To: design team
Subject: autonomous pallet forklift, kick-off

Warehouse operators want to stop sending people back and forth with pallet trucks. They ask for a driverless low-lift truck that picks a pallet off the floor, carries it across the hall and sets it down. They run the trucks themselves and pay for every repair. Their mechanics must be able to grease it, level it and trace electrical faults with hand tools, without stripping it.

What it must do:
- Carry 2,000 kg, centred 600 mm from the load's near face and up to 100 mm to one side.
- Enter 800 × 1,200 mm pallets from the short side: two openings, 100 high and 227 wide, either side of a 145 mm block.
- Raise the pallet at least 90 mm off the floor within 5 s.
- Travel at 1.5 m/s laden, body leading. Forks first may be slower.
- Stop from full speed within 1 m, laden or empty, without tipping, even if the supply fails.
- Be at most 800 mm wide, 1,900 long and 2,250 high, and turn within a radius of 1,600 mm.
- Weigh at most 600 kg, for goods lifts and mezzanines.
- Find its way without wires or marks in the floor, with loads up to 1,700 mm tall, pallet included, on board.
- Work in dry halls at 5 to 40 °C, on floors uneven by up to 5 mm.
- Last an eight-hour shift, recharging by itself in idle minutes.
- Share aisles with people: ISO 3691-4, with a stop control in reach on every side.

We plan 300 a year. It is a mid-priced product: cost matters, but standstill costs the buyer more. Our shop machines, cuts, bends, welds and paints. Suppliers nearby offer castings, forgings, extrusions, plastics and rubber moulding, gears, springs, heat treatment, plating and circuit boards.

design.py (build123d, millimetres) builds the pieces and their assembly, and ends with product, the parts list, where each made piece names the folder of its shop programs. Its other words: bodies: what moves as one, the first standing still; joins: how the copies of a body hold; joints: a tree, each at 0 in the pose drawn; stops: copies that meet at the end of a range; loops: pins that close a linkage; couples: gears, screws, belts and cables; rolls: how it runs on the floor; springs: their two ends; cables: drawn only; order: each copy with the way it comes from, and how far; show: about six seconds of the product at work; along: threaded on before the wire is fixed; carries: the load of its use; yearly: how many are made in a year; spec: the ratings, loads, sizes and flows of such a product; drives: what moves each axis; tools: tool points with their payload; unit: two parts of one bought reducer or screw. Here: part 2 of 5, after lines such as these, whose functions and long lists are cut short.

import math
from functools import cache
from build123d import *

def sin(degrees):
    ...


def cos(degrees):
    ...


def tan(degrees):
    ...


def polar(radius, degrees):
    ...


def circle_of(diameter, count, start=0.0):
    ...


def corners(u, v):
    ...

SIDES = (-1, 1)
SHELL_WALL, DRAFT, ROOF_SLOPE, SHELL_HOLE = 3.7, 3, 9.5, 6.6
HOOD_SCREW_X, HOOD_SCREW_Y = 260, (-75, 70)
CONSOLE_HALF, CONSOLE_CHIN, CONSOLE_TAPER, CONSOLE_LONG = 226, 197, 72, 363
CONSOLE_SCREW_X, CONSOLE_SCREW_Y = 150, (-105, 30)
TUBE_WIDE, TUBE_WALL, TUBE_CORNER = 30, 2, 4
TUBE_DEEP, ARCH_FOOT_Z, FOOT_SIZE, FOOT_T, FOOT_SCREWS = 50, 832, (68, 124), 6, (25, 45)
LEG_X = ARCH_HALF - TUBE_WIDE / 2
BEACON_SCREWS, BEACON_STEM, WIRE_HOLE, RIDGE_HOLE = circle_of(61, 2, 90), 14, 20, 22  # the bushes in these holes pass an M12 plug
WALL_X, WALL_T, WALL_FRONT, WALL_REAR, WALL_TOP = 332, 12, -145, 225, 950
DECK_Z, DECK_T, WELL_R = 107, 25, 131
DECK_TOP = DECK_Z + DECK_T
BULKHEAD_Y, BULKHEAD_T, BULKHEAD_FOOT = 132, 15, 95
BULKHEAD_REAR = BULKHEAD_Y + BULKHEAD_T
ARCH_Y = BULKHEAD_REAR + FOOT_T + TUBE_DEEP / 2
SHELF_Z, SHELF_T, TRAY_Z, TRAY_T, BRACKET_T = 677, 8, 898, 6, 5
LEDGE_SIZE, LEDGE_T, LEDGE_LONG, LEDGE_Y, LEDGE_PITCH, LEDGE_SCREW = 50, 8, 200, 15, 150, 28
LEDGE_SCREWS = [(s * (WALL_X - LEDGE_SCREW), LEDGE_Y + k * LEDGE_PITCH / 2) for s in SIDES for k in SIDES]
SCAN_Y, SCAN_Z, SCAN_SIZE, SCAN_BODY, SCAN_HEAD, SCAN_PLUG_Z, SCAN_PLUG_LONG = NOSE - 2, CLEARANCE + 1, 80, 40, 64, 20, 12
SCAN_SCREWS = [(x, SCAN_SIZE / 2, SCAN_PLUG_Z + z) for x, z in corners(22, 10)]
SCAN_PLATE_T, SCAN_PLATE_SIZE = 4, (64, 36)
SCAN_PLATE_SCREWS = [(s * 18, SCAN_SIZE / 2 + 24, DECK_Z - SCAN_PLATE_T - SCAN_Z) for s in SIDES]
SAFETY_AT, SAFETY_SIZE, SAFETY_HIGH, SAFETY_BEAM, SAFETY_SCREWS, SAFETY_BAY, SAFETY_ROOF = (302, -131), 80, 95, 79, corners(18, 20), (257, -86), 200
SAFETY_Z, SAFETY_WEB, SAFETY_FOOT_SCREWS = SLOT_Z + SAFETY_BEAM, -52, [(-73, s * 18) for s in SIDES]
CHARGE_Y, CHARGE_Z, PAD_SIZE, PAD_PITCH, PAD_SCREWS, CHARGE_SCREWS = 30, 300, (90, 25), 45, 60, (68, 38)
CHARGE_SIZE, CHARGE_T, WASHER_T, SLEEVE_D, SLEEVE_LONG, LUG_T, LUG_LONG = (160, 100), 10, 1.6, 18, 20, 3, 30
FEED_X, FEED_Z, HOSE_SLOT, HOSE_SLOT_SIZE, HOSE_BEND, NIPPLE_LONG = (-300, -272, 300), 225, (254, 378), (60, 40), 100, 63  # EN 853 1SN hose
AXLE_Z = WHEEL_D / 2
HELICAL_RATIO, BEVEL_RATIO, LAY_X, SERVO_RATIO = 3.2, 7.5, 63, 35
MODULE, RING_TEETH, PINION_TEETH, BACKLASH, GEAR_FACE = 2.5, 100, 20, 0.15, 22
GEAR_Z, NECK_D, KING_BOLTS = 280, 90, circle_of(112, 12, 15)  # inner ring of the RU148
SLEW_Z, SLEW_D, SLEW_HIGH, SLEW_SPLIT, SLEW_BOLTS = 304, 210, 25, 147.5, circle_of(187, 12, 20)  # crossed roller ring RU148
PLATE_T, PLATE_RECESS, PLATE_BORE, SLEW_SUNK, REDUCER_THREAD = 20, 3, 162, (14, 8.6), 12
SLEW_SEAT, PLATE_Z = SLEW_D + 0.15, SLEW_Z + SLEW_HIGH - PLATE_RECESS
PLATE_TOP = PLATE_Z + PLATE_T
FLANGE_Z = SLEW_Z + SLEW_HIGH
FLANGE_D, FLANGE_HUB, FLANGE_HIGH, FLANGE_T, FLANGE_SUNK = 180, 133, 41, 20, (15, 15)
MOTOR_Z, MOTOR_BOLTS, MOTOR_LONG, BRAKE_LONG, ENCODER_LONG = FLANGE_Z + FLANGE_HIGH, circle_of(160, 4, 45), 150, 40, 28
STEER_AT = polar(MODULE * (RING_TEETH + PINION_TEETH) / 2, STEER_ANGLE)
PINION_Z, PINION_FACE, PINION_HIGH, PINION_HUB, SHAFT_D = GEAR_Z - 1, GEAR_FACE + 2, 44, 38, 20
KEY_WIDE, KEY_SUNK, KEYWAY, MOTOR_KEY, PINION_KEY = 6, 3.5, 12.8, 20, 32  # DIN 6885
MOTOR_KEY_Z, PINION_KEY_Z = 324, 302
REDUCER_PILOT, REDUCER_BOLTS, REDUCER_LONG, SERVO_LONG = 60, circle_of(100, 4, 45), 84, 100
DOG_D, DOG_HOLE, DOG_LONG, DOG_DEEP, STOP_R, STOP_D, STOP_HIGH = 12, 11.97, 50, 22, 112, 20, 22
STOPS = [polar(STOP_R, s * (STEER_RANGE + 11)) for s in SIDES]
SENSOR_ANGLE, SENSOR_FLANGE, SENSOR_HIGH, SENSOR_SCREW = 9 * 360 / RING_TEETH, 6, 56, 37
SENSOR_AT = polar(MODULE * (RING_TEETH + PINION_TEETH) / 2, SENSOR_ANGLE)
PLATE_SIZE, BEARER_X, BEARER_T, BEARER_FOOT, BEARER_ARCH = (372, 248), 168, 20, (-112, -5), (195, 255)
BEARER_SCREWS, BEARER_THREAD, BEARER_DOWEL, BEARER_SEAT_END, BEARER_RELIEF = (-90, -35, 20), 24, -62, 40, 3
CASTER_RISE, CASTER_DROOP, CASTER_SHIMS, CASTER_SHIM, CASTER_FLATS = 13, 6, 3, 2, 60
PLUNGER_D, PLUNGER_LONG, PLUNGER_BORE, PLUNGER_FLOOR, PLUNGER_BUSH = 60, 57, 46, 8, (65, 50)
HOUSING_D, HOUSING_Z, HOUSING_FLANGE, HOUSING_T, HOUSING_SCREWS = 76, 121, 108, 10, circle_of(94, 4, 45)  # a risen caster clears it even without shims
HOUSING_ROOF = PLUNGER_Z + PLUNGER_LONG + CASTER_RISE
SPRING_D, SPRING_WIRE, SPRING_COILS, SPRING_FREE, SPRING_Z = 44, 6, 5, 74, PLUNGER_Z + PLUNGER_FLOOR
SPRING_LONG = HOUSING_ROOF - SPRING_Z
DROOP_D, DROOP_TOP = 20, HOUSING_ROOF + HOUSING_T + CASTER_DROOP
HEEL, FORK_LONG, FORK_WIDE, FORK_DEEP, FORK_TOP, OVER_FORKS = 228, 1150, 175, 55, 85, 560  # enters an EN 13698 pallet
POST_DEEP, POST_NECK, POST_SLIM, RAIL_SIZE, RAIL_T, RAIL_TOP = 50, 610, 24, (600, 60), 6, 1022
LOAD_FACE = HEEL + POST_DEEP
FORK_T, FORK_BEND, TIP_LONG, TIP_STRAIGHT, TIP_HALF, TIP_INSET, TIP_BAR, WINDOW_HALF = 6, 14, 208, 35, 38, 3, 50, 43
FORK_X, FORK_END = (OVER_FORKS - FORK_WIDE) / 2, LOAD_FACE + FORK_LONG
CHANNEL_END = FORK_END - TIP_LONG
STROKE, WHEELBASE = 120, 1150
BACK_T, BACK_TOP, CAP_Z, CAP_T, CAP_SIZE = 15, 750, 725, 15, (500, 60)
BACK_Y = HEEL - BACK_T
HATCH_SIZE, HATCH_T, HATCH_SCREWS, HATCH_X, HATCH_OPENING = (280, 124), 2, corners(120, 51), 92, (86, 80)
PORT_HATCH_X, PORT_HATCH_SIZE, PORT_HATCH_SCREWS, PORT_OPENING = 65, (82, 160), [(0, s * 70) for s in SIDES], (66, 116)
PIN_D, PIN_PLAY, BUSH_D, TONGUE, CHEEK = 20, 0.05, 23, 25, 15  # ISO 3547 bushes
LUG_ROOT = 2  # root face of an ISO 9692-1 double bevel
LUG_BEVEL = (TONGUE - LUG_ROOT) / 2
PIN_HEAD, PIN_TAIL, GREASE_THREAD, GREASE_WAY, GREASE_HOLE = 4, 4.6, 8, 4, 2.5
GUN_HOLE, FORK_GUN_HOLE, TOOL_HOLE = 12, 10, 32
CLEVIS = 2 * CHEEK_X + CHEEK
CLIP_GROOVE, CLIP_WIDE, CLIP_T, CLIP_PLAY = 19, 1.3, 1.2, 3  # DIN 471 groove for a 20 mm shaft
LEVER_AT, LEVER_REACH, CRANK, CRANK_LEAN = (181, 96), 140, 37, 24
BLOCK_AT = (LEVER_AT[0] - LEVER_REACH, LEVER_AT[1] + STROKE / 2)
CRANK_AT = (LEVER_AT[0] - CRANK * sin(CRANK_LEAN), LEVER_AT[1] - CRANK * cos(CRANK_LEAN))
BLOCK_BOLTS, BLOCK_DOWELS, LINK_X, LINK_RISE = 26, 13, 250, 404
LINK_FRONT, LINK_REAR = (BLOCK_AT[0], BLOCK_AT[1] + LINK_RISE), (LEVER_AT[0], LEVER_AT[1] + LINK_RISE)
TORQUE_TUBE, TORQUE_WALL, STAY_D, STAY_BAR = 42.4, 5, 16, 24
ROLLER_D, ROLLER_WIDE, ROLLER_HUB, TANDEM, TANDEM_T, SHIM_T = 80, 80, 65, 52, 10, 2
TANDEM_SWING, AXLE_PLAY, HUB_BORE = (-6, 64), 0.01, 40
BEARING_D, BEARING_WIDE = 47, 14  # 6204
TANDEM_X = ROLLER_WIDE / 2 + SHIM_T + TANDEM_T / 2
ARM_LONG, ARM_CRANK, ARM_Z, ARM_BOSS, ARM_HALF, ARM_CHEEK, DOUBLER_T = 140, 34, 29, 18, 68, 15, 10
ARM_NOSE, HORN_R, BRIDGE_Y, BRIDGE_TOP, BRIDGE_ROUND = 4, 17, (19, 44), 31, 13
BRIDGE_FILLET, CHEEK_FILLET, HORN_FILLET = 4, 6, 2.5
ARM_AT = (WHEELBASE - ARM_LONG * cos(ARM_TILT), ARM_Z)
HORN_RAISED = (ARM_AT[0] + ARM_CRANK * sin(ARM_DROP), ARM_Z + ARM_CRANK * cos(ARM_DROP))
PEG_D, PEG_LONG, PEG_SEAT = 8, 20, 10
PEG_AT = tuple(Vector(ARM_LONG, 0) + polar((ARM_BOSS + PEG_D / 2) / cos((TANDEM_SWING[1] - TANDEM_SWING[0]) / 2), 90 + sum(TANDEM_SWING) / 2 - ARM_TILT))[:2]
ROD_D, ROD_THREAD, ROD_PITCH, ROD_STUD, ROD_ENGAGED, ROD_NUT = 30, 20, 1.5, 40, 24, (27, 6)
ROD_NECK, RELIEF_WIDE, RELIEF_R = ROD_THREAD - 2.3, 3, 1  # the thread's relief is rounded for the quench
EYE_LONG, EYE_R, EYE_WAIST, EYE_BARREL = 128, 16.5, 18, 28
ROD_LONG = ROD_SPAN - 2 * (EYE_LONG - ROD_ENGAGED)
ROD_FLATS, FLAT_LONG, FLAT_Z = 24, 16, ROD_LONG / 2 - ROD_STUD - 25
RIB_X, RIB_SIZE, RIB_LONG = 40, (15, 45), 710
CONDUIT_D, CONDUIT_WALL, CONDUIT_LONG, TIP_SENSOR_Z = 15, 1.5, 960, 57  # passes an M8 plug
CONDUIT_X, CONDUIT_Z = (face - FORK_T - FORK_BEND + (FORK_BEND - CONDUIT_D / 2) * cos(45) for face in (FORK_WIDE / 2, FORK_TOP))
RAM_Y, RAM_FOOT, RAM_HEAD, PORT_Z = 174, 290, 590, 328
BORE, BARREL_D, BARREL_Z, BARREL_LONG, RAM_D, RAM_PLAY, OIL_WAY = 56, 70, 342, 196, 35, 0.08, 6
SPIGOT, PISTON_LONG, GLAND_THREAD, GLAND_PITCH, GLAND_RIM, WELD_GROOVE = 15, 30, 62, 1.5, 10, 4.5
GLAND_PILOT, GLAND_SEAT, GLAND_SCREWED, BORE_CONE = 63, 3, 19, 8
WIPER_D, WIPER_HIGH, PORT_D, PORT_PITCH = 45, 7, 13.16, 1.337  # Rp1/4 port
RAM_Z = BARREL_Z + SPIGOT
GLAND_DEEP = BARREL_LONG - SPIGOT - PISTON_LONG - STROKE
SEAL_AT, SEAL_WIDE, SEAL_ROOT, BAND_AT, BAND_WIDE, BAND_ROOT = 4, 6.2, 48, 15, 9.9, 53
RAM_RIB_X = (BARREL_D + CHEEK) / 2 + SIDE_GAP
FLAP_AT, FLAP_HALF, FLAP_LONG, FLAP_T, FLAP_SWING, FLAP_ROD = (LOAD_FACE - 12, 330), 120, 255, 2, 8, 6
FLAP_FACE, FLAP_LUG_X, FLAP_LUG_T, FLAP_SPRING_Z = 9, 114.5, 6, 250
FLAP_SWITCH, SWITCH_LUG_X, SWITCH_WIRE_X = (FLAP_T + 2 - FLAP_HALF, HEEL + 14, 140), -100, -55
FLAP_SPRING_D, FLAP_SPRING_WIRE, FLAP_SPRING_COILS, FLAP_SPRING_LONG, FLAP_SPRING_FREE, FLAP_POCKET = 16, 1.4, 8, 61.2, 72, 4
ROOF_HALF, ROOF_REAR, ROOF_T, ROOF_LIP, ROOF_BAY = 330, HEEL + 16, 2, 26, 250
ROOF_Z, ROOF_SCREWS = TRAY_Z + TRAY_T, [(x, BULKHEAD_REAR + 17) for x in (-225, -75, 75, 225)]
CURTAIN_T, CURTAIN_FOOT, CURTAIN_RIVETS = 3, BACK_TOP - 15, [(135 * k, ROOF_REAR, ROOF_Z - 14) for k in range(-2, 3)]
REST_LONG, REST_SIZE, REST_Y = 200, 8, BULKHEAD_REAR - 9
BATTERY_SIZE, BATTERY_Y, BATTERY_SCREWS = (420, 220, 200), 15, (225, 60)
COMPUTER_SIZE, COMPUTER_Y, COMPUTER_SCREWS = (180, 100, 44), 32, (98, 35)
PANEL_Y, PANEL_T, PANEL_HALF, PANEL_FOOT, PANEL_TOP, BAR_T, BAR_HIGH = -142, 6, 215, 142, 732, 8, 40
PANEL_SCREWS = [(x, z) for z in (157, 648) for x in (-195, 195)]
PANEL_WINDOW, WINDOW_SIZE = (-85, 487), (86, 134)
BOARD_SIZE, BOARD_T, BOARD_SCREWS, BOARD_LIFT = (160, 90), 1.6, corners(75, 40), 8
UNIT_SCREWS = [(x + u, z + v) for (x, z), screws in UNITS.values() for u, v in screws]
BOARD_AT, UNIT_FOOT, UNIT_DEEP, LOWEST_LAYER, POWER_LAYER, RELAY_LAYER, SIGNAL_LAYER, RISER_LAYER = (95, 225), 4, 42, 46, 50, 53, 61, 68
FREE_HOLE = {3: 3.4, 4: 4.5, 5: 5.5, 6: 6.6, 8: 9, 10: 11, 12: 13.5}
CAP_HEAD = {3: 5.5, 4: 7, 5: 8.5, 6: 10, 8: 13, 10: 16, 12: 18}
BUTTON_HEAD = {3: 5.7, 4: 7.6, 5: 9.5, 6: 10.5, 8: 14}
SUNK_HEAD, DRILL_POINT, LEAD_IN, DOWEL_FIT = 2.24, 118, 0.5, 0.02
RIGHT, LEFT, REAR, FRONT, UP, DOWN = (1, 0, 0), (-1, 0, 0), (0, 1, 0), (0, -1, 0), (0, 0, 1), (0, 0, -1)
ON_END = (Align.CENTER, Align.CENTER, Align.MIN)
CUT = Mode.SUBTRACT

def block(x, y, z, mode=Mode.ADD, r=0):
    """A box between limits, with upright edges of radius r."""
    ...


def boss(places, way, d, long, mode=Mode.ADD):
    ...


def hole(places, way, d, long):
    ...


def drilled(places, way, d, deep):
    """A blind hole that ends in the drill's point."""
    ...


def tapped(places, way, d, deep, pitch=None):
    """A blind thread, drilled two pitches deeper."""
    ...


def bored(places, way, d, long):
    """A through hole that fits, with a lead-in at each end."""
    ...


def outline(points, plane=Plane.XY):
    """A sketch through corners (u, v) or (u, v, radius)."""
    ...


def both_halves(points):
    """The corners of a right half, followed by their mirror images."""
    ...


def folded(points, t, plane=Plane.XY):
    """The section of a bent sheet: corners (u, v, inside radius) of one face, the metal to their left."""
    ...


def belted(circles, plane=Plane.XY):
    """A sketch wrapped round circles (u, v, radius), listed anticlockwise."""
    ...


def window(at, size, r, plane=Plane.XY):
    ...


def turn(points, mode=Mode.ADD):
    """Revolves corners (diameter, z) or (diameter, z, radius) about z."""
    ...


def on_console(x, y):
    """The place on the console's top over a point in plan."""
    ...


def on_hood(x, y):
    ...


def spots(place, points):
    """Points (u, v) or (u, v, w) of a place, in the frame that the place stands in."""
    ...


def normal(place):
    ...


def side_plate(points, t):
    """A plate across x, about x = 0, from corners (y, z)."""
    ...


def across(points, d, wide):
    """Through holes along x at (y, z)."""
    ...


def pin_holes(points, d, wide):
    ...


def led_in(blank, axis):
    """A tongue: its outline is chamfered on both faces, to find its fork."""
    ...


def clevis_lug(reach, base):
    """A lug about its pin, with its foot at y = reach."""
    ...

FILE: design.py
def pivot_block_blank():
    with BuildPart() as pivot:
        foot, half = DECK_TOP - BLOCK_AT[1], BLOCK_BOLTS + 11
        side_plate([(-half, foot), (half, foot), (half, 21, 14), (-half, 21, 14)], TONGUE)
        pin_holes([(0, 0)], BUSH_D, TONGUE)
        tapped([(0, s * BLOCK_BOLTS, foot) for s in SIDES], UP, 10, 18)
        drilled([(0, s * BLOCK_DOWELS, foot) for s in SIDES], UP, 6 - DOWEL_FIT, 10)
    return pivot.part


def make_pivot_block():
    return led_in(pivot_block_blank(), Axis.X)


BATTERY_BOLTS = [(x, BATTERY_Y + y) for x, y in corners(*BATTERY_SCREWS)]
COMPUTER_BOLTS = [(x, COMPUTER_Y + y) for x, y in corners(*COMPUTER_SCREWS)]


def make_battery_shelf():
    with BuildPart() as shelf:
        top = SHELF_Z + SHELF_T
        extrude(folded([(BULKHEAD_Y - 6, top), (PANEL_Y, top, 1.5 * SHELF_T), (PANEL_Y, top - 62)], SHELF_T, Plane.YZ), WALL_X - 6, both=True)
        hole([(x, PANEL_Y, z) for x, z in UNIT_SCREWS if top - 62 < z < SHELF_Z], REAR, 10, SHELF_T)  # room for the tips of the contactors' screws
        hole([(x, y, SHELF_Z) for x, y in LEDGE_SCREWS], UP, FREE_HOLE[8], SHELF_T)
        hole([(x, y, SHELF_Z) for x, y in BATTERY_BOLTS], UP, 8, SHELF_T)
        hole([(x, PANEL_Y, z) for x, z in PANEL_SCREWS[2:]], REAR, 6, SHELF_T)
    return shelf.part


def make_top_tray():
    with BuildPart() as tray:
        front, bay = LEDGE_Y - LEDGE_LONG / 2 - 5, CONSOLE_HALF + 6
        right = [(bay, -22, 10), (bay, front, 4), (WALL_X - 1, front, 4), (WALL_X - 1, BULKHEAD_REAR), (ROOF_BAY, BULKHEAD_REAR, 4), (ROOF_BAY, BULKHEAD_REAR + 32, 6)]
        extrude(outline(both_halves(right)), TRAY_T, dir=UP)
        hole(ROOF_SCREWS, UP, 5, TRAY_T)
        hole(LEDGE_SCREWS, UP, FREE_HOLE[8], TRAY_T)
        hole(COMPUTER_BOLTS, UP, 4, TRAY_T)
    return tray.part


def make_hood_rest():
    """Backs the hood's rim when the rear stop button is struck."""
    with BuildPart() as rest:
        Box(REST_LONG, REST_SIZE, REST_SIZE, align=ON_END)
    return rest.part


def make_lift_guard():
    """Roofs the gap between bulkhead and back plate, which opens and closes by 12 mm as the forks rise."""
    with BuildPart() as guard:
        top, front = ROOF_Z + ROOF_T, BULKHEAD_REAR + 2
        extrude(folded([(ROOF_REAR, top - ROOF_LIP), (ROOF_REAR, top, ROOF_T), (front, top)], ROOF_T, Plane.YZ), ROOF_HALF, both=True)
        for s in SIDES:
            extrude(window((s * LEG_X, front), (TUBE_WIDE + 8, 2 * (ARCH_Y - front) + TUBE_DEEP + 8), 6, Plane.XY.offset(ROOF_Z)), ROOF_T, dir=UP, mode=CUT)
        hole([(x, y, ROOF_Z) for x, y in ROOF_SCREWS], UP, FREE_HOLE[6], ROOF_T)
        hole(CURTAIN_RIVETS, FRONT, 4.2, ROOF_T)
    return guard.part


def make_lift_curtain():
    """Hangs behind the back plate at every height, and gives way to a finger."""
    with BuildPart() as curtain:
        top = ROOF_Z - ROOF_T
        extrude(window((0, (top + CURTAIN_FOOT) / 2), (2 * ROOF_HALF, top - CURTAIN_FOOT), 6, Plane.XZ.offset(-ROOF_REAR)), CURTAIN_T, dir=REAR)
        hole(CURTAIN_RIVETS, REAR, 4.2, CURTAIN_T)
    return curtain.part


def roof_bracket(on_shell, screws):
    """A web that stands on the tray, with a flange under the shell's sloping top."""
    with BuildPart() as bracket:
        under = on_shell(0, sum(screws) / 2) * Pos(0, 0, -SHELL_WALL)
        half = (screws[1] - screws[0]) / 2 / cos(ROOF_SLOPE)
        extrude(folded([(20, -140), (20, 0, BRACKET_T), (-10, 0)], BRACKET_T, Plane(under * Plane.XZ.location)), half + 12, both=True)
        block((0, 30), (-200, 200), (TRAY_Z - 100, TRAY_Z + TRAY_T), CUT)
        hole(spots(under, [(0, s * half) for s in SIDES]), -normal(under), 5, BRACKET_T)
    return bracket.part


def make_hood_bracket():
    return roof_bracket(on_hood, HOOD_SCREW_Y)


def make_console_bracket():
    with BuildPart() as bracket:
        add(roof_bracket(on_console, CONSOLE_SCREW_Y))
        extrude(outline([(-20, TRAY_Z + TRAY_T), (-130, TRAY_Z + 55), (-130, TRAY_Z + TRAY_T)], Plane.YZ), 30, both=True, mode=CUT)
    return bracket.part


def make_scanner_plate():
    """About the nose scanner's base: it hangs under the deck and carries the scanner by its back."""
    with BuildPart() as plate:
        (wide, long), t, back, top = SCAN_PLATE_SIZE, SCAN_PLATE_T, SCAN_SIZE / 2, DECK_Z - SCAN_Z
        extrude(folded([(back + long, top), (back, top, t), (back, 0)], t, Plane.YZ), wide / 2, both=True)
        hole(SCAN_SCREWS, REAR, FREE_HOLE[5], t)
        hole([(0, back, SCAN_PLUG_Z)], REAR, WIRE_HOLE, t)
        hole(SCAN_PLATE_SCREWS, UP, FREE_HOLE[6], t)
    return plate.part


def make_scanner_bracket():
    """About the safety scanner's base, which hangs under it."""
    with BuildPart() as bracket:
        foot, t = DECK_TOP - SAFETY_Z, SCAN_PLATE_T
        extrude(folded([(SAFETY_WEB - 32, foot), (SAFETY_WEB, foot, t), (SAFETY_WEB, 0, t), (28, 0)], t, Plane.XZ), 30, both=True)
        hole(SAFETY_SCREWS, UP, FREE_HOLE[5], t)
        hole([(0, 0)], UP, WIRE_HOLE, t)
        hole([(x, y, foot) for x, y in SAFETY_FOOT_SCREWS], UP, FREE_HOLE[6], t)
    return bracket.part


PAD_BOLTS, PAD_STUDS = corners(PAD_SCREWS / 2, PAD_PITCH / 2), [(0, s * PAD_PITCH / 2) for s in SIDES]


def make_charge_insulator():
    with BuildPart() as insulator:
        Box(*CHARGE_SIZE, CHARGE_T, align=ON_END)
        hole(corners(*CHARGE_SCREWS) + PAD_BOLTS, UP, FREE_HOLE[6], CHARGE_T)
        hole(PAD_STUDS, UP, SLEEVE_D + 0.5, CHARGE_T)
    return insulator.part


def make_charge_contact():
    with BuildPart() as contact:
        Box(*PAD_SIZE, WALL_T, align=ON_END)
        hole([(s * PAD_SCREWS / 2, 0) for s in SIDES], UP, 6, WALL_T)
        hole([(0, 0)], UP, 8, WALL_T)
    return contact.part


def make_charge_sleeve():
    """Takes the current through the insulator: lug, sleeve and contact are clamped copper on copper."""
    return ring(FREE_HOLE[8], SLEEVE_D, SLEEVE_LONG)


def make_electronics_plate():
    """Drawn flat: its y is the truck's z."""
    with BuildPart() as plate:
        block((-PANEL_HALF, PANEL_HALF), (PANEL_FOOT, PANEL_TOP), (-PANEL_T, 0), r=6)
        extrude(window(PANEL_WINDOW, WINDOW_SIZE, 12), -PANEL_T, mode=CUT)
        hole(PANEL_SCREWS, DOWN, FREE_HOLE[6], PANEL_T)
        hole(UNIT_SCREWS, DOWN, 4, PANEL_T)
        hole(spots(Pos(*BOARD_AT), BOARD_SCREWS), DOWN, 3, PANEL_T)
    return plate.part


def make_io_board():
    with BuildPart() as board:
        Box(*BOARD_SIZE, BOARD_T, align=ON_END)
        hole(BOARD_SCREWS, UP, 3.2, BOARD_T)
    return board.part


# ---------------------------------------------------------------- steering and sprung casters
PLATE_SEATS = [STEER_AT, SENSOR_AT]
SENSOR = Pos(*SENSOR_AT, PLATE_TOP) * Rot(0, 0, SENSOR_ANGLE)
SENSOR_BOLTS = [(0, s * SENSOR_SCREW) for s in SIDES]
PLATE_BOLTS, PLATE_DOWELS = [(s * BEARER_X, y) for s in SIDES for y in BEARER_SCREWS], [(s * BEARER_X, BEARER_DOWEL) for s in SIDES]
PLATE_TAPS = [(p.X, p.Y) for p in spots(Pos(*STEER_AT), REDUCER_BOLTS) + spots(SENSOR, SENSOR_BOLTS)]


def drive_plate_blank(stock=0):
    """Before the mill, with stock on the diameter of each seat."""
    with BuildPart() as blank:
        extrude(window((0, 0), PLATE_SIZE, 12), PLATE_T)
        hole([(0, 0)], UP, PLATE_BORE, PLATE_T)
        hole(PLATE_SEATS, UP, REDUCER_PILOT - stock, PLATE_T)
        hole(SLEW_BOLTS + STOPS, UP, 8, PLATE_T)
        hole(PLATE_BOLTS, UP, FREE_HOLE[10], PLATE_T)
        bored(PLATE_DOWELS, UP, 8 + DOWEL_FIT, PLATE_T)
    return blank.part


def make_drive_plate():
    with BuildPart() as plate:
        add(drive_plate_blank())
        hole([(0, 0)], UP, SLEW_SEAT, PLATE_RECESS)
        chamfer(plate.edges().filter_by(GeomType.CIRCLE).filter_by(lambda e: round(2 * e.radius, 2) == SLEW_SEAT).sort_by(Axis.Z)[0], LEAD_IN)
        chamfer(plate.faces().sort_by(Axis.Z)[-1].edges().filter_by(GeomType.CIRCLE).filter_by(lambda e: e.is_closed and 20 < 2 * e.radius < PLATE_BORE - 1), LEAD_IN)
        tapped([(*at, PLATE_T) for at in PLATE_TAPS], DOWN, 6, REDUCER_THREAD)
    return plate.part


def make_caster_housing():
    """About its lower end, which lies in the deck."""
    with BuildPart() as housing:
        seat, roof, (fit, bush) = DECK_TOP - HOUSING_Z, HOUSING_ROOF - HOUSING_Z, PLUNGER_BUSH
        top, d = roof + HOUSING_T, HOUSING_D
        turn([(fit + 1, 0), (d - 2, 0), (d, 1), (d, seat), (HOUSING_FLANGE, seat), (HOUSING_FLANGE, seat + HOUSING_T), (d, seat + HOUSING_T), (d, top - 1), (d - 2, top),
              (DROOP_D + 1, top), (DROOP_D + 1, roof), (PLUNGER_D + 1, roof), (PLUNGER_D + 1, bush), (fit, bush), (fit, 0.5)])
        hole([(*at, seat) for at in HOUSING_SCREWS], UP, FREE_HOLE[8], HOUSING_T)
    return housing.part


def make_caster_plunger():
    with BuildPart() as plunger:
        d = PLUNGER_D - PIN_PLAY
        turn([(FREE_HOLE[12], 0), (d - 2, 0), (d, 1), (d, PLUNGER_LONG - 1), (d - 2, PLUNGER_LONG), (PLUNGER_BORE + 1, PLUNGER_LONG), (PLUNGER_BORE, PLUNGER_LONG - 0.5),
              (PLUNGER_BORE, PLUNGER_FLOOR), (FREE_HOLE[12], PLUNGER_FLOOR)])
    return plunger.part


def make_caster_shim():
    """For each 2 mm that the drive tyre wears, one is moved from the caster to under the screw's head. It is open, so the screw is only slackened, from the side."""
    with BuildPart() as shim:
        add(ring(FREE_HOLE[12], PLUNGER_D - 2, CASTER_SHIM))
        block((-FREE_HOLE[12] / 2, FREE_HOLE[12] / 2), (0, PLUNGER_D), (0, CASTER_SHIM), CUT)
    return shim.part


def make_droop_tube():
    return ring(13, DROOP_D, DROOP_TOP - SPRING_Z)


def make_caster_spring():
    return ring(SPRING_D - 2 * SPRING_WIRE, SPRING_D, SPRING_LONG)


def gear_outline(teeth):
    """Involute teeth of 20 degrees, the first on +x."""
    pitch = MODULE * teeth / 2
    base, tip, root = pitch * cos(20), pitch + MODULE, pitch - 1.25 * MODULE

    def half_tooth(r):
        pressure = math.acos(min(base / r, 1))
        return math.degrees((math.pi * MODULE / 2 - BACKLASH) / (2 * pitch) + tan(20) - math.radians(20) - math.tan(pressure) + pressure)

    start = max(base, root + 0.4 * MODULE)
    flank = [(r, half_tooth(r)) for r in (start, (2 * start + tip) / 3, tip)]
    toe = flank[0][1] + math.degrees((0.28 + 1.6 / teeth) * MODULE / root)
    with BuildLine() as tooth:
        for s in SIDES:
            ThreePointArc(*[polar(r, s * a) for r, a in flank])
            ThreePointArc(polar(start, s * flank[0][1]), polar(root + (0.1 + 2.4 / teeth) * MODULE, s * (0.72 * flank[0][1] + 0.28 * toe)), polar(root, s * toe))
        Line(*[polar(tip, s * flank[2][1]) for s in SIDES])
        Line(polar(root, toe), polar(root, 360 / teeth - toe))
    return Face(Wire([edge.rotate(Axis.Z, 360 * k / teeth) for k in range(teeth) for edge in tooth.edges()]))


def make_ring_gear():
    with BuildPart() as gear:
        extrude(gear_outline(RING_TEETH), GEAR_FACE, dir=UP)
        boss([(0, 0, 0)], UP, FLANGE_HUB, SLEW_Z - GEAR_Z)
        bored([(0, 0, 0)], UP, NECK_D, SLEW_Z - GEAR_Z)
        hole(KING_BOLTS, UP, FREE_HOLE[8], SLEW_Z - GEAR_Z)
    return gear.part


def make_steering_pinion():
    with BuildPart() as pinion:
        extrude(gear_outline(PINION_TEETH), PINION_FACE, dir=UP)
        boss([(0, 0, 0)], UP, PINION_HUB, PINION_HIGH)
        bored([(0, 0, 0)], UP, SHAFT_D, PINION_HIGH)
        block((0, KEYWAY), (-KEY_WIDE / 2, KEY_WIDE / 2), (0, PINION_HIGH), CUT)
    return pinion.part


def make_motor_flange():
    with BuildPart() as flange:
        under = FLANGE_HIGH - FLANGE_T
        turn([(NECK_D + 2, 0), (FLANGE_HUB - 2, 0), (FLANGE_HUB, 1), (FLANGE_HUB, under), (FLANGE_D - 2, under), (FLANGE_D, under + 1), (FLANGE_D, FLANGE_HIGH - 1),
              (FLANGE_D - 2, FLANGE_HIGH), (NECK_D + 2, FLANGE_HIGH), (NECK_D, FLANGE_HIGH - 1), (NECK_D, 1)])
        hole(KING_BOLTS, UP, FREE_HOLE[8], FLANGE_HIGH)
        hole([(x, y, FLANGE_HIGH) for x, y in KING_BOLTS], DOWN, *FLANGE_SUNK)
        hole([(x, y, FLANGE_HIGH) for x, y in MOTOR_BOLTS], DOWN, 8, FLANGE_T)
        drilled([(FLANGE_D / 2, 0, FLANGE_HIGH - FLANGE_T / 2)], LEFT, DOG_HOLE, DOG_DEEP + 1)
    return flange.part


def make_steering_stop():
    return ring(FREE_HOLE[8], STOP_D, STOP_HIGH)


# ---------------------------------------------------------------- fork frame
def make_back_plate():
    with BuildPart() as plate:
        face, half = Plane.XZ.offset(-BACK_Y), WALL_X - 6
        extrude(outline(both_halves([(half, FORK_TOP - FORK_DEEP), (half, BACK_TOP, 20)]), face), BACK_T, dir=REAR)
        for s in SIDES:
            extrude(window((s * FORK_X, 0), (CLEVIS + 6, 2 * (FORK_TOP - FORK_T)), 5, face), BACK_T, dir=REAR, mode=CUT)
            extrude(window((s * HATCH_X, RAM_HEAD), HATCH_OPENING, 15, face), BACK_T, dir=REAR, mode=CUT)  # a hand reaches the ram's pin and circlip here
            hole([(s * (FORK_X + CONDUIT_X), BACK_Y, CONDUIT_Z)], REAR, CONDUIT_D - 2 * CONDUIT_WALL, BACK_T)
        hole([(x, BACK_Y, RAM_HEAD + z) for x, z in HATCH_SCREWS], REAR, 6, BACK_T)
        extrude(window((PORT_HATCH_X, PORT_Z), PORT_OPENING, 15, face), BACK_T, dir=REAR, mode=CUT)  # with the flap off, a spanner swings on the hose end here
        hole([(PORT_HATCH_X + x, BACK_Y, PORT_Z + z) for x, z in PORT_HATCH_SCREWS], REAR, 6, BACK_T)
        hole([(SWITCH_WIRE_X, BACK_Y, FLAP_SWITCH[2])], REAR, 16, BACK_T)
        drilled([(0, HEEL, FLAP_SPRING_Z)], FRONT, FLAP_SPRING_D + 1, FLAP_POCKET)
    return plate.part


def make_back_cap():
    with BuildPart() as cap:
        block((-CAP_SIZE[0] / 2, CAP_SIZE[0] / 2), (BACK_Y - CAP_SIZE[1], BACK_Y), (CAP_Z, CAP_Z + CAP_T))
    return cap.part


def hatch(size, screws):
    with BuildPart() as plate:
        extrude(window((0, 0), size, 6), HATCH_T)
        hole(screws, UP, FREE_HOLE[6], HATCH_T)
    return plate.part


def make_back_hatch():
    return hatch(HATCH_SIZE, HATCH_SCREWS)


def make_port_hatch():
    return hatch(PORT_HATCH_SIZE, PORT_HATCH_SCREWS)


def make_backrest_post():
    """Stands over a fork's rib and braces the heel. The load stops on it, clear of the fixed guard, which its slim top passes."""
    with BuildPart() as post:
        slim, rail = LOAD_FACE - POST_SLIM, RAIL_TOP - RAIL_SIZE[1]
        side_plate([(HEEL, FORK_TOP), (LOAD_FACE, FORK_TOP), (LOAD_FACE, rail), (LOAD_FACE - RAIL_T, rail), (LOAD_FACE - RAIL_T, RAIL_TOP), (slim, RAIL_TOP, 6),
                    (slim, POST_NECK, 20), (HEEL, POST_NECK - 12)], RIB_SIZE[0])
        across([FLAP_AT], FLAP_ROD + 2, RIB_SIZE[0])  # the flap's rod goes in through it
    return post.part


def make_backrest_rail():
    with BuildPart() as rail:
        block((-RAIL_SIZE[0] / 2, RAIL_SIZE[0] / 2), (LOAD_FACE - RAIL_T, LOAD_FACE), (RAIL_TOP - RAIL_SIZE[1], RAIL_TOP))
    return rail.part


def ear(top, shoulder):
    """The deeper part of a fork's side round the wheel arm's pivot, as corners (y, z)."""
    y, low, edge = ARM_AT[0], ARM_Z - ARM_BOSS, FORK_TOP - FORK_DEEP
    return [(y - shoulder, top), (y - shoulder, edge), (y - 70, edge), (y - 25, low, 20), (y + 25, low, 20), (y + 60, edge), (y + 60, top)]


def make_fork():
    with BuildPart() as fork:
        half, under, edge = FORK_WIDE / 2, FORK_TOP - FORK_T, FORK_TOP - FORK_DEEP
        end, flat = CHANNEL_END, half - FORK_T - FORK_BEND
        channel = [(half, edge), (half, FORK_TOP, FORK_BEND), (-half, FORK_TOP, FORK_BEND), (-half, edge)]
        extrude(folded(channel, FORK_T, Plane.XZ.offset(-HEEL)), end - HEEL, dir=REAR)
        for s in SIDES:
            extrude(outline(ear(edge + 10, 80), Plane.YZ.offset(s * half)), FORK_T, dir=(-s, 0, 0))
        # The tongue lies on the nose band, set in from its face for a fillet weld
        nose = [(flat, end - 8), (flat, end), (flat - 4, end, 3.5), (flat - 4, end + 8, 3.5), (half - TIP_INSET, end + 8, 2), (half - TIP_INSET, end + TIP_STRAIGHT, 17),
                (TIP_HALF - TIP_INSET + 1, FORK_END - TIP_INSET, 17)]
        extrude(outline(both_halves(nose), Plane.XY.offset(under)), FORK_T, dir=UP)
        block((-WINDOW_HALF, WINDOW_HALF), (ARM_AT[0] - 40, WHEELBASE + TANDEM + ROLLER_D / 2 - 10), (under, FORK_TOP), CUT, 8)
        pin_holes([ARM_AT], PIN_D, FORK_WIDE)
        across([HORN_RAISED], FORK_GUN_HOLE, FORK_WIDE)  # with the forks raised, a grease gun reaches the horn's pin here
    return fork.part


def make_fork_nose():
    """Carries the channel's sides on round the tip: it is butt welded to them and ground flush, so that a pallet's block slides by."""
    with BuildPart() as nose:
        half = FORK_WIDE / 2
        band = both_halves([(half, CHANNEL_END), (half, CHANNEL_END + TIP_STRAIGHT, FORK_BEND), (TIP_HALF, FORK_END, FORK_BEND)])
        extrude(folded(band, FORK_T, Plane.XY.offset(FORK_TOP - FORK_T)), TIP_BAR, dir=DOWN)
        hole([(0, FORK_END, TIP_SENSOR_Z)], FRONT, 18, FORK_T)
    return nose.part


def make_fork_rib():
    with BuildPart() as rib:
        Box(RIB_SIZE[0], RIB_LONG, RIB_SIZE[1], align=(Align.CENTER, Align.MIN, Align.MAX))
    return rib.part

def make_fork_doubler():
    with BuildPart() as doubler:
        top = FORK_TOP - FORK_T - FORK_BEND - 5
        side_plate(ear(top, 130), DOUBLER_T)
        across([ARM_AT], PIN_D, DOUBLER_T)
        across([HORN_RAISED], FORK_GUN_HOLE, DOUBLER_T)
        hole([(0, ARM_AT[0], 0)], UP, 5, ARM_Z)
    return doubler.part


def make_conduit():
    return ring(CONDUIT_D - 2 * CONDUIT_WALL, CONDUIT_D, CONDUIT_LONG)


def lever_lug_blank():
    """Its foot ends in line with the fork's top plate, which takes its pull."""
    with BuildPart() as lug:
        y, z = LEVER_AT
        under, ahead = CRANK - EYE_R - 1, 30  # the rod's eye swings past below; 36 kN pull forward
        chin = under * tan(CRANK_LEAN / 2)
        side_plate([(BACK_Y, FORK_TOP - FORK_T), (y + 14, z - 15.5, 15), (y + chin, z - under, under), (y - chin, z - under, under),
                    (y - ahead, z - under + (ahead - chin) * tan(CRANK_LEAN), 15), (y - ahead, z + 40, 40), (BACK_Y - 14, z + 110, 6), (BACK_Y, z + 110)], TONGUE)
        pin_holes([LEVER_AT], BUSH_D, TONGUE)
    return lug.part


def make_lever_lug():
    """The crank plates leave no room for fillet welds: its foot is bevelled from both faces, welded through and ground flush."""
    with BuildPart() as lug:
        add(led_in(lever_lug_blank(), Axis.X))
        for s in SIDES:
            groove = [(s * LUG_ROOT / 2, BACK_Y), (s * TONGUE / 2, BACK_Y), (s * TONGUE / 2, BACK_Y - LUG_BEVEL)]
            extrude(outline(groove), BACK_TOP, dir=UP, mode=CUT)
    return lug.part


def make_fork_lug():
    return clevis_lug(BACK_Y - LINK_REAR[0], 50)


def make_ram_lug():
    with BuildPart() as lug:
        side_plate([(BACK_Y, RAM_HEAD - 22), (BACK_Y - CAP_SIZE[1], RAM_HEAD - 22, 18), (BACK_Y - CAP_SIZE[1], CAP_Z), (BACK_Y, CAP_Z)], CHEEK)
        pin_holes([(RAM_Y, RAM_HEAD)], PIN_D, CHEEK)
    return lug.part


def make_flap_lug():
    with BuildPart() as lug:
        foot = HEEL - FLAP_AT[0]
        side_plate([(foot, -14), (8, -9, 6), (8, 9, 6), (foot, 14)], FLAP_LUG_T)
        across([(0, 0)], FLAP_ROD + 0.2, FLAP_LUG_T)
    return lug.part


def make_switch_lug():
    with BuildPart() as lug:
        foot = HEEL - FLAP_SWITCH[1]
        side_plate([(foot, -13), (13, -13, 8), (13, 13, 8), (foot, 13)], FLAP_LUG_T)
        across([(0, 0)], 12, FLAP_LUG_T)
    return lug.part


def make_pallet_flap():
    """Drawn shut, about its rod. The flanges rock on the back plate and stop it both ways."""
    with BuildPart() as flap:
        edge, face, top = HEEL - FLAP_AT[0], FLAP_FACE + FLAP_T, 25
        section = [(FLAP_HALF, edge), (FLAP_HALF, face, FLAP_T), (-FLAP_HALF, face, FLAP_T), (-FLAP_HALF, edge)]
        extrude(folded(section, FLAP_T, Plane.XY.offset(top)), FLAP_LONG, dir=DOWN)
        rocker = [(edge, -edge * tan(FLAP_SWING / 2)), ((edge + top * sin(FLAP_SWING)) / cos(FLAP_SWING), top), (edge, top)]
        extrude(outline(rocker, Plane.YZ), FLAP_HALF, both=True, mode=CUT)
        across([(0, 0)], FLAP_ROD + 0.2, 2 * FLAP_HALF)
        hole([(0, face, FLAP_STUD_Z)], FRONT, FLAP_STUD_HOLE, FLAP_T)
    return flap.part


FLAP_STUD_Z, FLAP_STUD_HOLE = FLAP_SPRING_Z - FLAP_AT[1] - 2, 3.95
FLAP_CLIP = FLAP_HALF + 0.5


def make_flap_rod():
    with BuildPart() as rod:
        half = [(FLAP_ROD, FLAP_CLIP), (5, FLAP_CLIP), (5, FLAP_CLIP + 0.75), (FLAP_ROD, FLAP_CLIP + 0.75), (FLAP_ROD, FLAP_CLIP + 3), (FLAP_ROD - 1, FLAP_CLIP + 3.5), (0, FLAP_CLIP + 3.5)]
        turn([(d, -z) for d, z in reversed(half)] + half)
    return rod.part


def make_flap_spring():
    return ring(FLAP_SPRING_D - 2 * FLAP_SPRING_WIRE, FLAP_SPRING_D, FLAP_SPRING_LONG)


# ---------------------------------------------------------------- lift linkage
STAY_AT = tuple((a + b) / 2 for a, b in zip(LEVER_AT, BLOCK_AT))
TORQUE_HALF = FORK_X - CLEVIS / 2
SHAFT_CLIP = FORK_X + CLEVIS / 2 + CLIP_PLAY
FOOT_GRIP = 2 * RAM_RIB_X + CHEEK


def make_crank_plate():
    with BuildPart() as crank:
        extrude(belted([(*CRANK_AT, 19), (*LEVER_AT, 25), (*BLOCK_AT, 20)], Plane.YZ), CHEEK / 2, both=True)
        pin_holes([CRANK_AT, LEVER_AT, BLOCK_AT], PIN_D, CHEEK)
        across([STAY_AT], STAY_D, CHEEK)
    return crank.part


def make_torque_tube():
    return ring(TORQUE_TUBE - 2 * TORQUE_WALL, TORQUE_TUBE, 2 * TORQUE_HALF)


def make_crank_stay():
    with BuildPart() as stay:
        end, shoulder, d = CLEVIS / 2 - 3, CLEVIS / 2 - CHEEK, STAY_D - 0.2
        half = [(STAY_BAR, shoulder), (d, shoulder), (d, end - 1), (d - 2, end), (0, end)]
        turn([(d, -z) for d, z in reversed(half)] + half)
    return stay.part


def upper_link_blank():
    with BuildPart() as link:
        ends = [(0, 0), (math.dist(LINK_FRONT, LINK_REAR), 0)]
        extrude(belted([(*end, 21) for end in ends], Plane.YZ), TONGUE / 2, both=True)
        pin_holes(ends, BUSH_D, TONGUE)
    return link.part


def make_upper_link():
    return led_in(upper_link_blank(), Axis.X)


def clip_end(start):
    """A pin's end with its circlip groove, as corners (diameter, z)."""
    d = PIN_D - PIN_PLAY
    return [(d, start), (CLIP_GROOVE, start), (CLIP_GROOVE, start + CLIP_WIDE), (d, start + CLIP_WIDE), (d, start + PIN_TAIL - 1), (d - 2, start + PIN_TAIL), (0, start + PIN_TAIL)]


def headed_pin(grip):
    with BuildPart() as pin:
        d = PIN_D - PIN_PLAY
        turn([(0, -PIN_HEAD), (25, -PIN_HEAD), (26, 0.5 - PIN_HEAD), (26, 0), (d - 0.8, 0), (d - 0.8, 2), (d, 2), *clip_end(grip + CLIP_PLAY)])
    return pin.part


def grease_way(end, bush):
    """From a nipple's thread in the pin's end at z = end, to the middle of the bush at z = bush."""
    way = UP if bush > end else DOWN
    tapped([(0, 0, end)], way, 6, GREASE_THREAD)
    drilled([(0, 0, end)], way, GREASE_WAY, abs(bush - end) + 2)
    hole([(0, -PIN_D / 2, bush)], REAR, GREASE_HOLE, PIN_D / 2)


def make_link_pin():
    with BuildPart() as pin:
        add(headed_pin(CLEVIS))
        grease_way(-PIN_HEAD, CLEVIS / 2)
    return pin.part


def make_foot_pin():
    return headed_pin(FOOT_GRIP)


def make_lever_shaft():
    with BuildPart() as shaft:
        half = clip_end(SHAFT_CLIP)
        turn([(d, -z) for d, z in reversed(half)] + half)
        for s in SIDES:
            grease_way(s * (SHAFT_CLIP + PIN_TAIL), s * FORK_X)
    return shaft.part


def cross_pinned(d, half, pins):
    with BuildPart() as pin:
        turn([(0, -half), (d - 2, -half), (d, 1 - half), (d, half - 1), (d - 2, half), (0, half)])
        hole([(0, -d / 2, s * pins) for s in SIDES], REAR, 4, d)
    return pin.part


DOUBLER_X = FORK_WIDE / 2 - FORK_T - DOUBLER_T / 2


def make_arm_pin():
    return cross_pinned(PIN_D - PIN_PLAY, FORK_WIDE / 2, DOUBLER_X)


def make_tandem_pin():
    return cross_pinned(PIN_D - PIN_PLAY, ARM_HALF, TANDEM_X)


def make_roller_axle():
    return cross_pinned(PIN_D - AXLE_PLAY, TANDEM_X + TANDEM_T / 2, TANDEM_X)


def make_push_rod():
    """Its thread is left-handed at the crank (-z) and right-handed at the horn: a quarter turn by the flats moves the fork's tip by 3 mm."""
    with BuildPart() as rod:
        end = ROD_LONG / 2
        shoulder = end - ROD_STUD
        relief = [(ROD_NECK, shoulder, RELIEF_R), (ROD_NECK, shoulder + RELIEF_WIDE, RELIEF_R), (ROD_THREAD, shoulder + RELIEF_WIDE)]
        half = [(ROD_D, shoulder - 1), (ROD_D - 2, shoulder), *relief, (ROD_THREAD, end - 1.2), (ROD_THREAD - 2.4, end), (0, end)]
        turn([(d, -z, *radius) for d, z, *radius in reversed(half)] + half)
        with Locations((0, 0, FLAT_Z)), PolarLocations((ROD_FLATS + ROD_D) / 2, 4):
            Box(ROD_D, ROD_D, FLAT_LONG, mode=CUT)
    return rod.part


def rod_eye_blank():
    """Its waist clears the wheel arm's pin at full lift."""
    with BuildPart() as eye:
        with BuildSketch() as plan:
            Circle(EYE_R)
            flank = [(0, EYE_WAIST / 2), (40, EYE_WAIST / 2), (50, EYE_BARREL / 2), (EYE_LONG, EYE_BARREL / 2)]
            add(outline([(x, -y) for x, y in flank] + flank[::-1]))
            fillet(plan.vertices().filter_by(lambda v: 5 < v.X < 45), 8)
        extrude(amount=TONGUE / 2, both=True)
        bored([(0, 0, -TONGUE / 2)], UP, BUSH_D, TONGUE)
        tapped([(EYE_LONG, 0, 0)], LEFT, ROD_THREAD, ROD_ENGAGED + 6, ROD_PITCH)
    return eye.part


def make_rod_eye():
    return led_in(rod_eye_blank(), Axis.Z)


def make_crank_eye():
    """The rod eye with a left-hand thread."""
    return make_rod_eye()


@cache
def wheel_arm_casting():
    """About its pivot, with the cheeks along y and the horns up. The bridge between its halves fills the room between rod eye and roller."""
    with BuildPart() as arm:
        pivot, (front, rear), high = (-ARM_NOSE, 0, ARM_BOSS), BRIDGE_Y, (-ARM_LONG, ARM_LONG)
        gap, inside, seat = CLEVIS / 2 - CHEEK, ARM_HALF - ARM_CHEEK, ARM_HALF - ARM_CHEEK + PEG_SEAT
        bridge = [(rear - BRIDGE_ROUND, z, BRIDGE_ROUND) for z in (0, BRIDGE_TOP - BRIDGE_ROUND)]
        extrude(belted([pivot, (ARM_LONG, 0, ARM_BOSS)], Plane.YZ), ARM_HALF, both=True)
        extrude(belted([pivot, *bridge, (0, ARM_CRANK, HORN_R)], Plane.YZ), ARM_HALF, both=True)
        block((-inside, inside), (rear, 2 * ARM_LONG), high, CUT, CHEEK_FILLET)
        block((-gap, gap), (-ARM_LONG, front), high, CUT, BRIDGE_FILLET)
        for s in SIDES:
            extrude(window((s * (CLEVIS + ARM_HALF) / 2, ARM_BOSS + ARM_CRANK), (ARM_HALF, 2 * ARM_CRANK), HORN_FILLET, Plane.XZ), rear, both=True, mode=CUT)
            hump = [(ARM_LONG - 28, 6, 8), (ARM_LONG, 0, ARM_BOSS - 1), (*PEG_AT, 9)]
            extrude(belted(hump, Plane.YZ.offset(s * seat)), PEG_SEAT, dir=(-s, 0, 0))
        humps = arm.faces().filter_by(Axis.X).filter_by(lambda face: abs(abs(face.center().X) - seat) < 0.1)
        fillet([edge for face in humps for edge in face.edges() if edge.center().Z < ARM_BOSS + 1], 1.5)
    return arm.part


def make_wheel_arm():
    with BuildPart() as arm:
        add(wheel_arm_casting())
        pin_holes([(0, 0), (ARM_LONG, 0)], BUSH_D, 2 * ARM_HALF)
        across([PEG_AT], PEG_D - DOWEL_FIT, 2 * ARM_HALF)  # a peg in each hump stops the tandem both ways
        pin_holes([(0, ARM_CRANK)], PIN_D, CLEVIS)
    return arm.part


def make_tandem_plate():
    with BuildPart() as plate:
        extrude(belted([(s * TANDEM, 0, ARM_BOSS) for s in SIDES], Plane.YZ), TANDEM_T / 2, both=True)
        pin_holes([(k * TANDEM, 0) for k in (-1, 0, 1)], PIN_D, TANDEM_T)
        hole([(0, k * TANDEM, -ARM_BOSS) for k in (-1, 0, 1)], UP, 4, 2 * ARM_BOSS)
    return plate.part


def make_roller_hub():
    with BuildPart() as hub:
        end, seat = ROLLER_WIDE / 2, BEARING_D - 0.02  # N7
        half = [(HUB_BORE, end - BEARING_WIDE), (seat, end - BEARING_WIDE), (seat, end - 0.5), (seat + 1, end), (ROLLER_HUB - 1, end), (ROLLER_HUB, end - 0.5)]
        turn([(d, -z) for d, z in reversed(half)] + half)
    return hub.part


def make_roller_tyre():
    with BuildPart() as tyre:
        end = ROLLER_WIDE / 2 - 1
        turn([(ROLLER_HUB, -end), (ROLLER_D, 1 - end, 2), (ROLLER_D, end - 1, 2), (ROLLER_HUB, end)])
    return tyre.part


def make_roller_spacer():
    return ring(PIN_D + 1, 26, ROLLER_WIDE - 2 * BEARING_WIDE)


# ---------------------------------------------------------------- lift cylinder
def make_cylinder_base():
    """About the foot pin."""
    with BuildPart() as base:
        top, port = BARREL_Z - RAM_FOOT, (BARREL_D / 2, 0, PORT_Z - RAM_FOOT)
        turn([(0, -22), (BARREL_D - 4, -22), (BARREL_D, -20), (BARREL_D, top - WELD_GROOVE), (BARREL_D - 2 * WELD_GROOVE, top),
              (BORE - 0.1, top), (BORE - 0.1, top + SPIGOT - 1), (BORE - 2.1, top + SPIGOT), (0, top + SPIGOT)])
        across([(0, 0)], BUSH_D, BARREL_D)
        drilled([(0, 0, top + SPIGOT)], DOWN, OIL_WAY, top + SPIGOT - port[2])
        drilled([port], LEFT, 11.8, BARREL_D / 2 + 5)
        hole([port], LEFT, PORT_D, 14)
    return base.part


CONE_Z = BARREL_LONG - GLAND_SCREWED - 3


def make_cylinder_barrel():
    """The seal's lip passes clear of thread and vent, and a 16 degree cone leads it into the bore."""
    with BuildPart() as barrel:
        seat, thread = BARREL_LONG - GLAND_SEAT, BARREL_LONG - GLAND_SCREWED
        turn([(BORE + 1, 0), (BARREL_D - 2 * WELD_GROOVE, 0), (BARREL_D, WELD_GROOVE), (BARREL_D, BARREL_LONG), (GLAND_PILOT + 1, BARREL_LONG), (GLAND_PILOT, BARREL_LONG - 0.5),
              (GLAND_PILOT, seat), (GLAND_THREAD, seat), (GLAND_THREAD, thread), (GLAND_THREAD + 0.5, thread), (GLAND_THREAD + 0.5, CONE_Z), (GLAND_THREAD - GLAND_PITCH, CONE_Z),
              (BORE, CONE_Z - BORE_CONE), (BORE, 0.5)])
        hole([(-BARREL_D / 2, 0, CONE_Z - 2.5)], RIGHT, 3, (BARREL_D - BORE) / 2 + 1)  # vent
    return barrel.part


def make_cylinder_gland():
    """z = 0 lies on the barrel's end."""
    with BuildPart() as gland:
        neck, pilot, nose = GLAND_THREAD - 2.3, GLAND_PILOT - 0.06, BORE - 2
        turn([(RAM_D + 1, -GLAND_DEEP), (nose - 2, -GLAND_DEEP), (nose, 1 - GLAND_DEEP), (nose, -GLAND_SCREWED), (GLAND_THREAD - 2, -GLAND_SCREWED), (GLAND_THREAD, 1 - GLAND_SCREWED),
              (GLAND_THREAD, -GLAND_SEAT - 3), (neck, -GLAND_SEAT - 3), (neck, 0.5 - GLAND_SEAT), (pilot, 0.5 - GLAND_SEAT), (pilot, 0), (BARREL_D, 0), (BARREL_D, GLAND_RIM - 1),
              (BARREL_D - 2, GLAND_RIM), (WIPER_D + 1, GLAND_RIM), (WIPER_D, GLAND_RIM - 0.5), (WIPER_D, GLAND_RIM - WIPER_HIGH), (RAM_D, GLAND_RIM - WIPER_HIGH), (RAM_D, 0.5 - GLAND_DEEP)])
        drilled([(s * 28.5, 0, GLAND_RIM) for s in SIDES], DOWN, 4, 5)  # for a face spanner
    return gland.part


RAM_EYE = RAM_HEAD - RAM_Z
RAM_LONG, RAM_FLAT = RAM_EYE + 19, RAM_EYE - 27


def make_piston_rod():
    with BuildPart() as ram:
        land, rod = BORE - 0.4, RAM_D - RAM_PLAY
        grooves = [p for at, wide, root in ((SEAL_AT, SEAL_WIDE, SEAL_ROOT), (BAND_AT, BAND_WIDE, BAND_ROOT)) for p in ((land, at), (root, at), (root, at + wide), (land, at + wide))]
        turn([(0, 0), (land - 2, 0), (land, 1), *grooves, (land, PISTON_LONG), (rod, PISTON_LONG), (rod, RAM_LONG - 2), (rod - 4, RAM_LONG), (0, RAM_LONG)])
        for s in SIDES:
            block((s * TONGUE / 2, s * RAM_D), (-RAM_D, RAM_D), (RAM_FLAT, RAM_LONG), CUT)
        pin_holes([(0, RAM_EYE)], BUSH_D, TONGUE)
    return ram.part


# ---------------------------------------------------------------- bought: standard parts
@cache
def ring(bore, outside, high):
    with BuildPart() as part:
        turn([(bore, 0), (outside, 0), (outside, high), (bore, high)])
    return part.part


def hexagon(flats, z, high, mode=Mode.ADD):
    with BuildSketch(Plane.XY.offset(z)) as plan:
        RegularPolygon(flats / 2, 6, major_radius=False)
    extrude(plan.sketch, high, mode=mode)


def shank(d, long):
    return [(0, -long), (d - 1.2, -long), (d, 0.6 - long)]


@cache
def cap_screw(d, long):
    with BuildPart() as screw:
        head = CAP_HEAD[d]
        turn([*shank(d, long), (d, 0), (head, 0), (head, 0.9 * d), (head - 0.18 * d, d), (0, d)])
        hexagon(0.8 * d, d, -0.55 * d, CUT)
    return screw.part


@cache
def button_screw(d, long):
    with BuildPart() as screw:
        head = BUTTON_HEAD[d]
        turn([*shank(d, long), (d, 0), (head, 0), (head, 0.08 * d), (0.72 * head, 0.55 * d, 0.45 * d), (0, 0.55 * d)])
        hexagon(0.6 * d, 0.55 * d, -0.35 * d, CUT)
    return screw.part


@cache
def sunk_screw(d, long):
    with BuildPart() as screw:
        turn([*shank(d, long), (d, (1 - SUNK_HEAD) * d / 2), (SUNK_HEAD * d, 0), (0, 0)])
        hexagon(0.62 * d, 0, -0.4 * d, CUT)
    return screw.part


@cache
def hex_screw(d, long, flats, head):
    with BuildPart() as screw:
        turn([*shank(d, long), (d, 0), (0, 0)])
        hexagon(flats, 0, head)
    return screw.part


@cache
def nut(d, flats, high):
    with BuildPart() as part:
        hexagon(flats, 0, high)
        hole([(0, 0)], UP, d, high)
    return part.part


@cache
def rivet(d, grip):
    with BuildPart() as part:
        head = [(d, 0), (1.75 * d, 0), (1.5 * d, 0.6 * d, 0.5 * d), (0, 0.6 * d)]
        turn([(p[0], -grip - p[1], *p[2:]) for p in reversed(head)] + head)
    return part.part


def make_clinch_nut():
    with BuildPart() as part:
        turn([(6, -0.9), (8.7, -0.9), (8.7, 0), (11, 0), (11, 4), (6, 4)])
    return part.part


def make_flanged_bush():
    """Its flange lies below z = 0."""
    with BuildPart() as bush:
        turn([(PIN_D, -1.5), (30, -1.5), (30, 0), (BUSH_D, 0), (BUSH_D, 20), (PIN_D, 20)])
    return bush.part


def make_grease_nipple():
    with BuildPart() as nipple:
        turn([*shank(6, 6), (6, 0), (0, 0)])
        hexagon(7, 0, 3)
        turn([(0, 1), (5, 3), (0, 3)], CUT)
    return nipple.part


def make_dog_screw():
    with BuildPart() as screw:
        turn([(0, -10), (3.5, -10), (3.5, -7.5), (5, -7.5), (5, 0), (0, 0)])
        hexagon(2.5, 0, -3, CUT)
    return screw.part


def make_cable_lug():
    """Its barrel points to -x."""
    with BuildPart() as lug:
        boss([(0, 0)], UP, 17, LUG_T)
        block((-14, 0), (-4, 4), (0, LUG_T))
        boss([(-12, 0, 5)], LEFT, 9, LUG_LONG - 12)
        hole([(0, 0)], UP, 8.4, LUG_T)
    return lug.part


def make_feed_through():
    """With a lead plugged into each end; its hexagon lies on z = 0."""
    with BuildPart() as socket:
        turn([(0, -BULKHEAD_T - 12), (10, -BULKHEAD_T - 12), (10, -12), (16, -12), (16, 0), (10, 0), (10, 26), (0, 26)])
        hexagon(19, 0, 4)
    return socket.part


def pin(d, long):
    with BuildPart() as part:
        turn([(0, 0), (0.85 * d, 0), (d, 0.1 * d), (d, long - 0.1 * d), (0.85 * d, long), (0, long)])
    return part.part


def make_circlip():
    with BuildPart() as clip:
        add(ring(CLIP_GROOVE, 24, CLIP_T))
        boss([polar(11.8, s * 20) for s in SIDES], UP, 4.4, CLIP_T)
        hole([polar(11.8, s * 20) for s in SIDES], UP, 2, CLIP_T)
        block((0, 15), (-1.5, 1.5), (0, CLIP_T), CUT)
    return clip.part


def make_e_clip():
    with BuildPart() as clip:
        add(ring(5, 11, 0.7))
        block((0, 6), (-2.05, 2.05), (0, 0.7), CUT)
    return clip.part


def key_shape(long):
    """A parallel key in a shaft along z, on its +x side."""
    with BuildPart() as key:
        with BuildSketch(Plane.YZ.offset(SHAFT_D / 2 - KEY_SUNK)):
            SlotOverall(long, KEY_WIDE, rotation=90)
        extrude(amount=KEY_WIDE)
    return key.part


def make_piston_seal():
    with BuildPart() as seal:
        turn([(SEAL_ROOT, 0), (SEAL_ROOT + 2, 0), (SEAL_ROOT + 4, 3.5), (BORE - 1.6, 0), (BORE + 1.2, 0), (BORE - 0.4, 6), (SEAL_ROOT, 6)])
    return seal.part


def make_wiper():
    with BuildPart() as wiper:
        turn([(RAM_D + 2, 0), (WIPER_D + 0.3, 0), (WIPER_D + 0.3, WIPER_HIGH), (RAM_D - 1.2, WIPER_HIGH)])
    return wiper.part


def make_guide_ring():
    with BuildPart() as band:
        add(ring(BAND_ROOT, BORE - 0.06, BAND_WIDE - 0.2))
        block((0, BORE), (-1, 1), (0, BAND_WIDE), CUT)
    return band.part


def make_grommet(d=WIRE_HOLE, long=26):
    with BuildPart() as grommet:
        turn([(d - 4, -2), (d + 3, -2), (d + 3, 0), (d + 0.4, 0), (d + 0.4, long - 2), (d - 1, long), (d - 4, long)])
    return grommet.part


def make_blanking_plug():
    """Its head lies below z = 0."""
    with BuildPart() as plug:
        d = TOOL_HOLE
        turn([(0, -1.5), (d + 3, -1.5), (d + 4, 0), (d + 0.4, 0), (d + 0.4, 8), (d - 1, 10), (d - 4, 10), (d - 4, 0), (0, 0)])
    return plug.part


def make_hose_nipple():
    """Its long neck brings the hexagon out past the ram's rib."""
    with BuildPart() as nipple:
        turn([(6, -11), (PORT_D, -11), (PORT_D, 3), (16, 3), (16, NIPPLE_LONG), (6, NIPPLE_LONG)])
        hexagon(19, 21, 15)
        hole([(0, 0, 0)], UP, 6, NIPPLE_LONG)
    return nipple.part


# ---------------------------------------------------------------- bought: drive
NECK_TOP, CASE_Z, WEB_X, WEB_T, HUB_SPIGOT = FLANGE_Z + 8, 236, -9, 13, 50
SHAFT_BEARINGS, SHAFT_END = (27, 80), MOTOR_KEY_Z - 13


def make_gear_case():
    with BuildPart() as case:
        boss([(42, 0, AXLE_Z)], RIGHT, 136, 42)
        boss([(18, 0, AXLE_Z)], RIGHT, 84, 86)
        block((42, 90), (-36, 36), (AXLE_Z, CASE_Z), r=10)
        extrude(belted([(0, 0, 76), (LAY_X, 0, 56)], Plane.XY.offset(CASE_Z)), GEAR_Z - CASE_Z, dir=UP)
        boss([(0, 0, GEAR_Z)], UP, NECK_D - 0.04, NECK_TOP - GEAR_Z)
        boss([(84, y, AXLE_Z + z) for y, z in circle_of(112, 8, 22.5)], RIGHT, 13, 6)
        hole([(47, 0, AXLE_Z)], RIGHT, 126, 30)
        hole([(18, 0, AXLE_Z)], RIGHT, 62, 80)
        hole([(LAY_X, 0, AXLE_Z)], UP, 17.1, 143)
        hole([(LAY_X, 0, AXLE_Z)], UP, 22, 66)
        extrude(belted([(0, 0, 20), (LAY_X, 0, 51)], Plane.XY.offset(CASE_Z + 4)), 16, dir=UP, mode=CUT)
        hole([(0, 0, CASE_Z + 4)], UP, 34.1, NECK_TOP)
        tapped([(x, y, GEAR_Z) for x, y in KING_BOLTS], DOWN, 8, 18)
    return case.part
